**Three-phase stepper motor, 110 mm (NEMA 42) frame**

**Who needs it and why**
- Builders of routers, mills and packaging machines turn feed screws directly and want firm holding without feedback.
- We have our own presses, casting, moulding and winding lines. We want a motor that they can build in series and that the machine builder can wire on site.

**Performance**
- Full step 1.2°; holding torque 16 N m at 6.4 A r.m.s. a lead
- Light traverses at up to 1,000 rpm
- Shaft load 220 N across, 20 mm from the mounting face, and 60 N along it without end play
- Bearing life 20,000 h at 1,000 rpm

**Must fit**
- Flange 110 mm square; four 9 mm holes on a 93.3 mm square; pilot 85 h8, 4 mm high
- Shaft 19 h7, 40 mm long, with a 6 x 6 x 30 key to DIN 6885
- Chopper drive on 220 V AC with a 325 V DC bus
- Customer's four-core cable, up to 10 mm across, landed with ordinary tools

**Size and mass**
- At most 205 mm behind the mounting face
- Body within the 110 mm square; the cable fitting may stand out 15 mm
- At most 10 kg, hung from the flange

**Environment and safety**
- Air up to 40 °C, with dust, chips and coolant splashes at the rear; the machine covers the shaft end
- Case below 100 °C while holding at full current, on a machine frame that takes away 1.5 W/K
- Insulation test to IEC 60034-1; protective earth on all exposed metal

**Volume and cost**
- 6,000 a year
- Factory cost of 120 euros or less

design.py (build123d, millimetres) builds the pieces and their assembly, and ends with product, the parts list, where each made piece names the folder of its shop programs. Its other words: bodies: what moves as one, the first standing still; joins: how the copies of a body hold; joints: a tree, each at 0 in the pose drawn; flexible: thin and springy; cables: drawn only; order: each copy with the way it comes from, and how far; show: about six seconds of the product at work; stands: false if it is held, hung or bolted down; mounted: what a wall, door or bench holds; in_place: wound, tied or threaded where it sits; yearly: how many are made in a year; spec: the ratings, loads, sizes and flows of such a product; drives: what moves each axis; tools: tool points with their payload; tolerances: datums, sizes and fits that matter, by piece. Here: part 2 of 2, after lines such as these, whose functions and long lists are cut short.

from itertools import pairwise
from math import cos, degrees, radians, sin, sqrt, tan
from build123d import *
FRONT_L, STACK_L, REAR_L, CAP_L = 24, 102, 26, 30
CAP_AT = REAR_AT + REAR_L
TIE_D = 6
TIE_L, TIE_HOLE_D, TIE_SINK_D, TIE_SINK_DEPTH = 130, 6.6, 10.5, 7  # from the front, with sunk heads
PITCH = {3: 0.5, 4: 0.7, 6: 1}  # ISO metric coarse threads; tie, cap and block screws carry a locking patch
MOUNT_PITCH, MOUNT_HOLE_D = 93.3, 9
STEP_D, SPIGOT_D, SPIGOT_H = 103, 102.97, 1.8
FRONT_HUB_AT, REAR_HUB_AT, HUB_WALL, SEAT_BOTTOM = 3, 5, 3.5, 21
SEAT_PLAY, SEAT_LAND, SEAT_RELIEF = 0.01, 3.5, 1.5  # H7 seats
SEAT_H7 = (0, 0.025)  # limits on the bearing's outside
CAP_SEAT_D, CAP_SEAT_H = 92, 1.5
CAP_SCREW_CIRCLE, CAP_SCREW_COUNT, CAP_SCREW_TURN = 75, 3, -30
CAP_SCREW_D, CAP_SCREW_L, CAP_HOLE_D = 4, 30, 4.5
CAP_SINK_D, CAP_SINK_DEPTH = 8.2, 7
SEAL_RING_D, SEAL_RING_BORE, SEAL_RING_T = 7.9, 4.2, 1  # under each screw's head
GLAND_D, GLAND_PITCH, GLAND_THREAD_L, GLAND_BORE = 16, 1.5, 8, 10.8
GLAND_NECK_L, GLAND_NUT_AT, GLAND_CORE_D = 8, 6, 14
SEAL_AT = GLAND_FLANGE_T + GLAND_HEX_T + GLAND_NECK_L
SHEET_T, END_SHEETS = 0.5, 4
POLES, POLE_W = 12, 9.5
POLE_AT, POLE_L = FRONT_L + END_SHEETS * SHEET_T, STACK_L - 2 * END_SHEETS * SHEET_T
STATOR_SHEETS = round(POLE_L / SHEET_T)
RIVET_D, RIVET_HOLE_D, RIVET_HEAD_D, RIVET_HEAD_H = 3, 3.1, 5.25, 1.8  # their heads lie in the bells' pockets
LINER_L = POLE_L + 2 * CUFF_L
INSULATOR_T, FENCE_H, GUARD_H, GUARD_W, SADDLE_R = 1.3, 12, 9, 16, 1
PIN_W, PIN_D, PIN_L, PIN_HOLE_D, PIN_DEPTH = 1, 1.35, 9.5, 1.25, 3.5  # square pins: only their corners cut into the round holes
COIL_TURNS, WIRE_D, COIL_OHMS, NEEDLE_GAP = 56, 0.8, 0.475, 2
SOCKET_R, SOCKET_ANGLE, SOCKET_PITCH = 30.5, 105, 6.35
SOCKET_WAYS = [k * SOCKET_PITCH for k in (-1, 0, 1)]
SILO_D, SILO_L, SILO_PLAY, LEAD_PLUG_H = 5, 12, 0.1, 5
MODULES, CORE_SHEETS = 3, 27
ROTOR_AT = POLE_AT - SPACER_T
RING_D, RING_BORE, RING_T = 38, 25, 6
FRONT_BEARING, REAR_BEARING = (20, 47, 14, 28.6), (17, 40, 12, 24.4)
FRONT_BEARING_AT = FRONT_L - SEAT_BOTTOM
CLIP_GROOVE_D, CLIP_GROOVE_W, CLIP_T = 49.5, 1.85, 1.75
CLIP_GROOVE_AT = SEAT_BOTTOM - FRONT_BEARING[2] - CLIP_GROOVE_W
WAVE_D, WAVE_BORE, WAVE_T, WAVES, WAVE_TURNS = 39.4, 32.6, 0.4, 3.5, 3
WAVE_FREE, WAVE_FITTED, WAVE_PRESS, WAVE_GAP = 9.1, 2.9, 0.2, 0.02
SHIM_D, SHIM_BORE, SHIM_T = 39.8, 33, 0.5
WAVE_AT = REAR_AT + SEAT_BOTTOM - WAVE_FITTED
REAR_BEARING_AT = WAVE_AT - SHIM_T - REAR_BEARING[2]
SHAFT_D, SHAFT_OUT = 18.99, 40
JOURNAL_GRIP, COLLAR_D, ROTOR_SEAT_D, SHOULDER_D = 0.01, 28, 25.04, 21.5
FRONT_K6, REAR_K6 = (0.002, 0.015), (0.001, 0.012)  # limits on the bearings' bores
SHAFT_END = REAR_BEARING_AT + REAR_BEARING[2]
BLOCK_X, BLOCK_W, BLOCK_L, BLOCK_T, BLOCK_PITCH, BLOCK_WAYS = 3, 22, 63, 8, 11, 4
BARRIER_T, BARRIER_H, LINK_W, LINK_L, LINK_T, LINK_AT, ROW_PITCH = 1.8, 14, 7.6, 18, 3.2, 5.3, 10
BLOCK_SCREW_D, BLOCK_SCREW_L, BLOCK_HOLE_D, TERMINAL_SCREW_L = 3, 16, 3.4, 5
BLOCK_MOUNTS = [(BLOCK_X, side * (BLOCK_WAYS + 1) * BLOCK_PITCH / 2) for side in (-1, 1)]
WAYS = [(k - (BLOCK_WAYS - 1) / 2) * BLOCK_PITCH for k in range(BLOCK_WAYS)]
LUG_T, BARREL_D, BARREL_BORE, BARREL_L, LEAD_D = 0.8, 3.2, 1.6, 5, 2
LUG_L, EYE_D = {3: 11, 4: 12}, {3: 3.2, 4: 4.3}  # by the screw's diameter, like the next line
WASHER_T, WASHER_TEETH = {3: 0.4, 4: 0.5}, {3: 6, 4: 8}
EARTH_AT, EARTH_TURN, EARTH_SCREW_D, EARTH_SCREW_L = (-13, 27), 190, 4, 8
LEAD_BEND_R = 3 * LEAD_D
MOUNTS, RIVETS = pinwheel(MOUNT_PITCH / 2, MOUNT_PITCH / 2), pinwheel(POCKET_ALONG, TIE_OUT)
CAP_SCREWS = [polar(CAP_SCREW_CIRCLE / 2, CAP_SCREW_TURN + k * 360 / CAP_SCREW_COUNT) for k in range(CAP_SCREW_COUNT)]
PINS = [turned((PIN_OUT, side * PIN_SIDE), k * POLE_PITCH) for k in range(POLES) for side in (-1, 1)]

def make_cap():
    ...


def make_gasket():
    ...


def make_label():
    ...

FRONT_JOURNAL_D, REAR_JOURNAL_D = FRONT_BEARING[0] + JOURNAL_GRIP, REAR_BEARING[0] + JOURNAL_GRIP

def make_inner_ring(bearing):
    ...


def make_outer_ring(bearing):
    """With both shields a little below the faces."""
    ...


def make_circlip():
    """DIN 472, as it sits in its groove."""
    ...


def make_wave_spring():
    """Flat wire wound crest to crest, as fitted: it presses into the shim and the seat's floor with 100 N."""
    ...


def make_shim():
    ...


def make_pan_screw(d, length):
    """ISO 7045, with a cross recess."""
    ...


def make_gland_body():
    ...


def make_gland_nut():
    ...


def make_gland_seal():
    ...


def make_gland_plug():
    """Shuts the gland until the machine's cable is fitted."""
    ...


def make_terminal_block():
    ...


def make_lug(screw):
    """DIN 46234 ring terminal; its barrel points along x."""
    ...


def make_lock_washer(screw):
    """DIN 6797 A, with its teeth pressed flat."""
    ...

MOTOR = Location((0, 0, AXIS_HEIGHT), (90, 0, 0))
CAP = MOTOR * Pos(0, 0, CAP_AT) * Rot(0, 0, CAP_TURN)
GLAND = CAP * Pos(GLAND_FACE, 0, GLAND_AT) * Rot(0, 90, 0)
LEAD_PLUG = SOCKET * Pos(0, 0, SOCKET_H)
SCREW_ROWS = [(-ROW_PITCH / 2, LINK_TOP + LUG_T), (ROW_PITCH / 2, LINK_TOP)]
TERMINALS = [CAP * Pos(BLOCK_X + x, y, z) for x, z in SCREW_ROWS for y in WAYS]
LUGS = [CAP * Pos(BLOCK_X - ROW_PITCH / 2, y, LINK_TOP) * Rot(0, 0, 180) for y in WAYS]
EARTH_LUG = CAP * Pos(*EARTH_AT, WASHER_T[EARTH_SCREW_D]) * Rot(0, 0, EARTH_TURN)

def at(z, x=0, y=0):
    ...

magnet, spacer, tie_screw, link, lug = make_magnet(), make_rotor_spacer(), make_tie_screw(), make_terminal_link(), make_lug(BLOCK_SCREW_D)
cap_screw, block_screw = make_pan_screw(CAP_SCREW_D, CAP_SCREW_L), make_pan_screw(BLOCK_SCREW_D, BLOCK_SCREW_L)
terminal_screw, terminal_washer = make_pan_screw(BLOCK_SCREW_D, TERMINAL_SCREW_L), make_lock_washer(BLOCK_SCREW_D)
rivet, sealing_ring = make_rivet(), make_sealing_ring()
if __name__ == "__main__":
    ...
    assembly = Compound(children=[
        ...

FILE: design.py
        at(FRONT_BEARING_AT) * make_outer_ring(FRONT_BEARING),  # Front outer ring-1
        at(FRONT_L - CLIP_GROOVE_AT - CLIP_T) * make_circlip(),  # Circlip-1
        at(REAR_BEARING_AT) * make_inner_ring(REAR_BEARING),  # Rear inner ring-1
        at(REAR_BEARING_AT) * make_outer_ring(REAR_BEARING),  # Rear outer ring-1
        at(WAVE_AT - SHIM_T) * make_shim(),  # Shim-1
        at(WAVE_AT) * make_wave_spring(),  # Wave spring-1
        CAP * Pos(BLOCK_X, 0) * make_terminal_block(),  # Terminal block-1
        *[CAP * Pos(BLOCK_X, y, LINK_AT) * link for y in WAYS],  # Terminal link
        *[CAP * Pos(*spot, BLOCK_T) * block_screw for spot in BLOCK_MOUNTS],  # Block screw
        *[place * lug for place in LUGS],  # Lead lug
        *[place * terminal_washer for place in TERMINALS],  # Terminal washer
        *[place * Pos(0, 0, WASHER_T[BLOCK_SCREW_D]) * terminal_screw for place in TERMINALS],  # Terminal screw
        CAP * Pos(*EARTH_AT) * make_lock_washer(EARTH_SCREW_D),  # Lock washer-1
        EARTH_LUG * make_lug(EARTH_SCREW_D),  # Earth lug-1
        EARTH_LUG * Pos(0, 0, LUG_T) * make_pan_screw(EARTH_SCREW_D, EARTH_SCREW_L),  # Earth screw-1
        CAP * Pos(0, 0, CAP_SEAT_H) * make_gasket(),  # Gasket-1
        CAP * make_cap(),  # Cap-1
        *[CAP * Pos(*spot, CAP_L - CAP_SINK_DEPTH) * sealing_ring for spot in CAP_SCREWS],  # Sealing ring
        *[CAP * Pos(*spot, CAP_L - CAP_SINK_DEPTH + SEAL_RING_T) * cap_screw for spot in CAP_SCREWS],  # Cap screw
        GLAND * make_gland_body(),  # Gland body-1
        GLAND * Pos(0, 0, SEAL_AT) * make_gland_seal(),  # Gland seal-1
        GLAND * Pos(0, 0, SEAL_AT) * make_gland_plug(),  # Gland plug-1
        GLAND * Pos(0, 0, GLAND_NUT_AT) * make_gland_nut(),  # Gland nut-1
        CAP * Pos(0, 0, CAP_L) * make_label(),  # Label-1
    ])


# Product

def copies(name, count):
    return [f"{name}-{k + 1}" for k in range(count)]


def point(place, *local):
    return [round(v, 2) for v in (place * Pos(*local)).position]


def way(place, *local):
    return [round(v, 3) for v in (place * Pos(*local)).position - place.position]


def steps(names, direction, travel):
    return [{"put": [name], "from": direction, "travel": travel} for name in names]


def thread(d, pitch, start, end, male=False):
    return {"male": male, "d": d, "pitch": pitch, "from": list(start), "to": list(end)}


def fit(d, z, size, **more):
    return {"at": [d / 2, 0, z], "size": size, **more}


def limits(band, drawn_over):
    """A band on a nominal size, restated on the size as drawn."""
    return [round(limit - drawn_over, 3) for limit in band]


def bell_fits(bearing):
    """The spigot and the bearing seat, which centre the rotor in the air gap."""
    seat = fit(bearing[1] + SEAT_PLAY, SEAT_BOTTOM - bearing[2] / 2, limits(SEAT_H7, SEAT_PLAY))
    return {"features": [fit(SPIGOT_D, -SPIGOT_H / 2, "js6"), seat]}


def lead(k, colour):
    """Up out of the plug, and over in a bow into the barrel of a lug."""
    start, barrel = LEAD_PLUG * Pos(0, SOCKET_WAYS[k], LEAD_PLUG_H), LUGS[-2 - k] * Pos(LUG_L[BLOCK_SCREW_D], 0, BARREL_D / 2)
    across = (barrel * Pos(LEAD_BEND_R, 0)).position - start.position
    crown = Location(start.position + (across.normalized() + Vector(REARWARD)) * LEAD_BEND_R)
    return {"d": LEAD_D, "finish": f"{colour} plastic", "through": [
        ["stator", point(start, 0, 0, 0), REARWARD],
        ["stator", point(crown, 0, 0, 0), way(crown, *across.normalized())],
        ["stator", point(barrel, 0, 0, 0), way(barrel, -1, 0, 0)]]}


def earth_lead():
    """From the earth lug, up and back past the end of the plug, to the block's fourth way."""
    start, barrel = EARTH_LUG * Pos(LUG_L[EARTH_SCREW_D], 0, BARREL_D / 2), LUGS[-1] * Pos(LUG_L[BLOCK_SCREW_D], 0, BARREL_D / 2)
    return {"d": LEAD_D, "finish": "#9acd32 plastic", "through": [
        ["stator", point(start, 0, 0, 0), way(start, 1, 0, 0)],
        ["stator", point(start, LEAD_BEND_R, LEAD_D, LEAD_BEND_R), way(start, 0, 0.3, 1)],
        ["stator", point(start, 0, 2 * LEAD_D, 2 * LEAD_BEND_R), way(start, -1, 0.3, 0)],
        ["stator", point(barrel, 0, 0, 0), way(barrel, -1, 0, 0)]]}


FORWARD, REARWARD, GLAND_OUT = way(MOTOR, 0, 0, -1), way(MOTOR, 0, 0, 1), way(GLAND, 0, 0, 1)
ENDS, LINERS, COILS = copies("End lamination", 2 * END_SHEETS), copies("Slot liner", POLES), copies("Coil", POLES)
STATOR_STACK = [*ENDS[:END_SHEETS], *copies("Stator lamination", STATOR_SHEETS), *ENDS[END_SHEETS:]]
WEDGES, COIL_PINS = copies("Slot wedge", POLES), copies("Coil pin", len(PINS))
ROTOR_SHEETS = copies("Rotor lamination", 2 * MODULES * CORE_SHEETS)
CORES = {f"core {k + 1}": ROTOR_SHEETS[k * CORE_SHEETS:(k + 1) * CORE_SHEETS] for k in range(2 * MODULES)}
ROTOR_PARTS = [part for k in range(1, MODULES + 1) for part in (f"Rotor spacer-{k}", f"@core {2 * k - 1}", f"Magnet-{k}", f"@core {2 * k}")]
ROTOR_STACK = [name for part in ROTOR_PARTS for name in CORES.get(part[1:], [part])]
PAINT = "#1b1b1c paint"
BLOCK_NAME = "barrier terminal block, 4 ways, 11 pitch, 600 V 20 A"
GLAND_NAME = "cable gland M16 x 1.5 for cable of 5 to 10, nylon, with a sealing lip, IP68"

# Supply: one rail, from a fused three-phase chopper drive in the machine's cabinet: 325 V DC bus off 220 V AC, 6.4 A r.m.s. a lead.
# The machine's cable enters by the gland and lands on the block's outer row: U, V, W and earth.
# U, V, W: red, blue and black leads of 1 mm2, for 150 C, come ready crimped, with ring lugs for the block and a keyed plug of 15 A.
# The plug's socket stands on the ring board, which joins the coils in delta.
# Earth: green and yellow lead from the block to its own screw on bare metal of the rear bell.
# The rivets and the bare spigots earth the stack, the tie screws the front bell, and its own screws the cap.
# The winding loses 78 W cold and 100 W warm, and the iron up to 30 W at speed; the heat leaves through the stack and the flange.
# The full current is rated at 40 C on a machine frame that takes 1.5 W/K, like an aluminium plate of 300 x 300 x 12:
# the case then reaches 90 C and the class F winding 100 C. On a light bracket the drive halves the current at rest.
# There is no brake, encoder, sensor or fan; the machine's stop button disables the drive.
product = {
    "name": "NEMA 42 three-phase hybrid stepper motor, 16 N m",
    "yearly": 6000,
    "pieces": {
        "Front bell": {"folder": "front_bell", "material": "aluminium A380", "finish": PAINT},
        "Rear bell": {"folder": "rear_bell", "material": "aluminium A380", "finish": PAINT},
        "Cap": {"folder": "cap", "material": "aluminium A380", "finish": PAINT},
        "Stator lamination": {"folder": "stator_lamination", "material": "electrical steel M400-50A", "finish": PAINT, "inside": "steel"},
        "End lamination": {"folder": "end_lamination", "material": "electrical steel M400-50A", "finish": PAINT, "inside": "steel"},
        "Slot liner": {"folder": "slot_liner", "material": "PET", "finish": "white plastic"},
        "Slot wedge": {"folder": "slot_wedge", "material": "PET", "finish": "white plastic"},
        "End insulator": {"folder": "end_insulator", "material": "PA6-GF30 V0", "finish": "#e8e0c8 plastic"},
        "Ring board": {"folder": "ring_board", "material": "FR4", "finish": "green plastic"},
        "Shaft": {"folder": "shaft", "material": "stainless steel 303", "finish": "stainless steel"},
        "Rotor lamination": {"folder": "rotor_lamination", "material": "electrical steel M400-50A", "finish": "steel"},
        "Rotor spacer": {"folder": "rotor_spacer", "material": "aluminium 5052-H32", "finish": "aluminium"},
        "Clamp ring": {"folder": "clamp_ring", "material": "alloy steel 42CrMo4", "finish": "blackened steel"},
        "Gasket": {"folder": "gasket", "material": "rubber NBR", "finish": "black rubber"},
        "Label": {"folder": "label", "material": "PET", "finish": "#d9822b plastic"},
        "Coil": {"bought": f"enamelled copper winding wire {WIRE_D} mm, grade 2, class F, {COIL_TURNS} turns",
                 "material": "copper", "finish": "copper", "grams": 62},
        "Coil pin": {"bought": f"square bobbin pin {PIN_W} x {PIN_W} x {PIN_L}, tinned", "material": "brass C260", "finish": "tin", "grams": 0.1},
        "Lead socket": {"bought": f"keyed 3-way board socket, {SOCKET_PITCH} pitch, 600 V 15 A, 150 C",
                        "material": "PA6-GF30 V0", "finish": "white plastic", "grams": 4},
        "Lead plug": {"bought": f"keyed 3-way latching plug with crimp contacts, {SOCKET_PITCH} pitch, 600 V 15 A, 150 C",
                      "material": "PA6-GF30 V0", "finish": "white plastic", "grams": 3},
        "Magnet": {"bought": "NdFeB ring magnet N38SH 62 x 25.2 x 3, poles on its faces", "material": "NdFeB", "finish": "nickel", "grams": 57},
        "Key": {"bought": "parallel key DIN 6885 A 6 x 6 x 30", "material": "steel C45", "finish": "steel", "grams": 8},
        # The catalogue names give the sizes only: the bearings are ordered as 6204-2Z/C3 and 6203-2Z/C3
        "Front inner ring": {"bought": "BEARING 6204"},
        "Front outer ring": {"bought": "BEARING 6204"},
        "Rear inner ring": {"bought": "BEARING 6203"},
        "Rear outer ring": {"bought": "BEARING 6203"},
        "Shim": {"bought": f"bearing shim {SHIM_BORE} x {SHIM_D} x {SHIM_T}", "material": "spring steel", "finish": "steel", "grams": 1.5},
        "Circlip": {"bought": f"circlip DIN 472 {FRONT_BEARING[1]} x {CLIP_T}",
                    "material": "spring steel", "finish": "blackened steel", "grams": 6, "flexible": True},
        "Wave spring": {"bought": f"crest-to-crest wave spring for a {REAR_BEARING[1]} bore, {WAVE_TURNS} turns of {WAVES} waves, "
                                  f"{WAVE_FREE} free, 100 N at {WAVE_FITTED}",
                        "material": "spring steel", "finish": "blackened steel", "grams": 3.6, "flexible": True},
        "Rivet": {"bought": f"RIVET {RIVET_D}x{STACK_L}", "finish": "zinc steel"},
        "Tie screw": {"bought": f"ISO4762 M{TIE_D}x{TIE_L}", "finish": "blackened steel"},
        "Cap screw": {"bought": f"ISO7045 M{CAP_SCREW_D}x{CAP_SCREW_L}", "finish": "zinc steel"},
        "Block screw": {"bought": f"ISO7045 M{BLOCK_SCREW_D}x{BLOCK_SCREW_L}", "finish": "zinc steel"},
        "Terminal screw": {"bought": f"ISO7045 M{BLOCK_SCREW_D}x{TERMINAL_SCREW_L}", "finish": "nickel"},
        "Earth screw": {"bought": f"ISO7045 M{EARTH_SCREW_D}x{EARTH_SCREW_L}", "finish": "zinc steel"},
        "Sealing ring": {"bought": "sealing ring DIN 7603 A 4 x 8 x 1", "material": "aluminium 1050", "finish": "aluminium", "grams": 0.1},
        "Terminal washer": {"bought": "toothed lock washer DIN 6797 A 3.2", "material": "spring steel", "finish": "nickel", "grams": 0.05},
        "Lock washer": {"bought": "toothed lock washer DIN 6797 A 4.3", "material": "spring steel", "finish": "zinc steel", "grams": 0.1},
        "Lead lug": {"bought": "ring terminal DIN 46234 3-1", "material": "copper", "finish": "tin", "grams": 0.5},
        "Earth lug": {"bought": "ring terminal DIN 46234 4-1", "material": "copper", "finish": "tin", "grams": 0.6},
        "Terminal block": {"bought": BLOCK_NAME, "material": "PBT-GF30 V0", "finish": "#3a3a3c plastic", "grams": 14},
        "Terminal link": {"bought": BLOCK_NAME, "material": "brass C260", "finish": "brass", "grams": 2.6,
                          "threads": [thread(BLOCK_SCREW_D, PITCH[BLOCK_SCREW_D], (x, 0, LINK_T), (x, 0, 0)) for x, _ in SCREW_ROWS]},
        "Gland body": {"bought": GLAND_NAME, "material": "PA6", "finish": "black plastic", "grams": 6,
                       "threads": [thread(GLAND_D, GLAND_PITCH, (0, 0, 0), (0, 0, -GLAND_THREAD_L), male=True)]},
        "Gland seal": {"bought": GLAND_NAME, "material": "rubber NBR", "finish": "black rubber", "grams": 1},
        "Gland plug": {"bought": "blanking plug 10 for cable glands", "material": "PA6", "finish": "black plastic", "grams": 0.7},
        "Gland nut": {"bought": GLAND_NAME, "material": "PA6", "finish": "black plastic", "grams": 4},
    },
    "bodies": {
        "stator": ["Front bell-1"],
        "rotor": ["Shaft-1", "Key-1", *ROTOR_STACK, "Clamp ring-1", "Front inner ring-1", "Rear inner ring-1"],
    },
    "joins": [
        # Varnish bonds the interlocked sheets, epoxy the magnets and spacers
        *[[a, b, "glue"] for stack in (STATOR_STACK, ROTOR_STACK) for a, b in pairwise(stack)],
        *[[sheet, "Shaft-1", "glue"] for sheet in ROTOR_SHEETS[CORE_SHEETS // 2::CORE_SHEETS]],
        *[[pin, "End insulator-2", "press"] for pin in COIL_PINS],
        *[[pin, other, "solder"] for k, pin in enumerate(COIL_PINS) for other in (COILS[k // 2], "Ring board-1")],
        ["Lead socket-1", "Ring board-1", "solder"],
        ["Lead plug-1", "Lead socket-1", "snap"],
        *[[coil, insulator, "tie"] for coil in COILS for insulator in copies("End insulator", 2)],  # wound round both
        *[[liner, other, "glue"] for liner, *others in zip(LINERS, COILS, WEDGES) for other in others],  # impregnating varnish
        *[[name, "Shaft-1", "press"] for name in ("Clamp ring-1", "Front inner ring-1", "Rear inner ring-1", "Key-1")],
        *[[link, "Terminal block-1", "press"] for link in copies("Terminal link", BLOCK_WAYS)],
        ["Gland plug-1", "Gland seal-1", "press"],
        ["Circlip-1", "Front bell-1", "snap"],
        ["Gasket-1", "Cap-1", "press"],
        ["Label-1", "Cap-1", "glue"],
    ],
    "joints": [{"name": "shaft", "type": "hinge", "on": "stator", "moves": "rotor", "at": point(MOTOR, 0, 0, 0), "axis": FORWARD}],
    # 16 N m is the holding torque; it falls with speed, and little is left at 1000 turns a minute
    "drives": [{"joint": "shaft", "by": ["Stator lamination-1", "Rotor lamination-1"],
                "rated": 16, "peak": 16, "speed": 6000, "brake": False}],
    "tools": [{"on": "Shaft-1", "at": point(MOTOR, 0, 0, -SHAFT_OUT / 2), "payload_kg": 22.4}],
    "cables": [
        *[lead(k, colour) for k, colour in enumerate(("red", "blue", "black"))],
        earth_lead(),
    ],
    "order": [
        # The dies stack the toothed sheets of the stator and of each core, which come to the line as packs
        {"group": "stator pack", "steps": steps(STATOR_STACK[END_SHEETS:-END_SHEETS], REARWARD, 10)},
        *[{"group": core, "steps": steps(sheets, REARWARD, 10)} for core, sheets in CORES.items()],
        *steps([*ENDS[:END_SHEETS], "@stator pack", *ENDS[END_SHEETS:]], REARWARD, 10),
        {"put": copies("Rivet", len(RIVETS)), "from": REARWARD, "travel": STACK_L + 10},
        {"put": LINERS, "from": REARWARD, "travel": LINER_L + 10},
        *steps(["End insulator-1"], FORWARD, 20),
        *steps(["End insulator-2"], REARWARD, 20),
        {"put": COIL_PINS, "from": REARWARD, "travel": 15},
        {"put": COILS, "in_place": "wound"},
        {"put": WEDGES, "from": FORWARD, "travel": LINER_L + FENCE_H + 10},
        {"group": "board", "steps": [{"put": ["Ring board-1"]}, *steps(["Lead socket-1"], REARWARD, 10)]},
        *steps(["@board"], REARWARD, 20),
        {"group": "rear end", "steps": [{"put": ["Rear bell-1"]}, *steps(["Wave spring-1", "Shim-1"], FORWARD, 30)]},
        *steps(["@rear end"], REARWARD, 40),
        {"group": "front end", "steps": [
            {"put": ["Front bell-1"]},
            {"put": ["Front inner ring-1", "Front outer ring-1"], "from": REARWARD, "travel": 30},
            *steps(["Circlip-1"], REARWARD, 15)]},
        # The magnets are fitted blank. All three point the same way, so one pulse of a coil round the closed motor magnetises them
        {"group": "rotor", "steps": [
            {"put": ["Shaft-1"]},
            *steps([*ROTOR_PARTS, "Clamp ring-1"], REARWARD, SHAFT_END - ROTOR_AT + 5),
            {"put": ["Rear inner ring-1", "Rear outer ring-1"], "from": REARWARD, "travel": 20},
            *steps(["@front end"], FORWARD, SHAFT_OUT + POLE_AT + 5)]},
        *steps(["@rotor"], FORWARD, SHAFT_END),
        {"put": copies("Tie screw", 4), "from": FORWARD, "travel": TIE_L + TIE_SINK_DEPTH + 5},
        {"put": ["Terminal block-1", *copies("Terminal link", BLOCK_WAYS)], "from": REARWARD, "travel": 20},
        {"put": copies("Block screw", 2), "from": REARWARD, "travel": 25},
        *steps(["Lead plug-1"], REARWARD, 20),
        {"put": copies("Lead lug", BLOCK_WAYS), "from": REARWARD, "travel": 20},
        *[{"put": copies(name, len(TERMINALS)), "from": REARWARD, "travel": 20} for name in ("Terminal washer", "Terminal screw")],
        *steps(["Lock washer-1", "Earth lug-1", "Earth screw-1"], REARWARD, 25),
        {"group": "cover", "steps": [
            {"put": ["Cap-1"]},
            *steps(["Gasket-1"], FORWARD, 10),
            {"put": ["Gland body-1", "Gland seal-1", "Gland nut-1"], "from": GLAND_OUT, "travel": 20},
            *steps(["Gland plug-1"], GLAND_OUT, 15)]},
        *steps(["@cover"], REARWARD, 30),
        {"put": copies("Sealing ring", CAP_SCREW_COUNT), "from": REARWARD, "travel": CAP_SINK_DEPTH + 5},
        {"put": copies("Cap screw", CAP_SCREW_COUNT), "from": REARWARD, "travel": CAP_SCREW_L + CAP_SINK_DEPTH + 5},
        *steps(["Key-1"], way(MOTOR, 0, 1, 0), 10),
        *steps(["Label-1"], REARWARD, 10),
    ],
    "show": [
        *[{"move": {"shaft": 30 * k}, "seconds": 0.4} for k in (1, 2, 3)],
        {"move": {"shaft": 810}, "seconds": 2.4},
        {"move": {"shaft": 630}, "seconds": 0.8},
        {"move": {"shaft": 0}, "seconds": 1.8},
    ],
    "tolerances": {
        "Front bell": bell_fits(FRONT_BEARING),
        "Rear bell": bell_fits(REAR_BEARING),
        "Shaft": {"features": [fit(FRONT_JOURNAL_D, FRONT_BEARING_AT + FRONT_BEARING[2] / 2, limits(FRONT_K6, JOURNAL_GRIP)),
                               fit(REAR_JOURNAL_D, REAR_BEARING_AT + REAR_BEARING[2] / 2, limits(REAR_K6, JOURNAL_GRIP))]},
        "Clamp ring": {"features": [fit(RING_BORE, RING_T / 2, "H6")]},
    },
    "stands": False,
    "mounted": ["Front bell-1"],
    "spec": {
        "size": [None, SHAFT_OUT + CAP_AT + CAP_L, None], "grams": 9000,
        "volts": 220,  # the drive's mains; the motor gets its chopped 325 V bus
        "mates": [["Front bell-1", f"holes {MOUNT_PITCH}"]],
        "loads": [{"on": "Shaft-1", "newtons": 220, "way": [0, 0, -1], "at": point(MOTOR, 0, 0, -SHAFT_OUT / 2)},
                  {"on": "Shaft-1", "newtons": 60, "way": REARWARD, "at": point(MOTOR, 0, 0, -SHAFT_OUT)},
                  {"joint": "shaft", "newton_metres": 16}],
    },
}
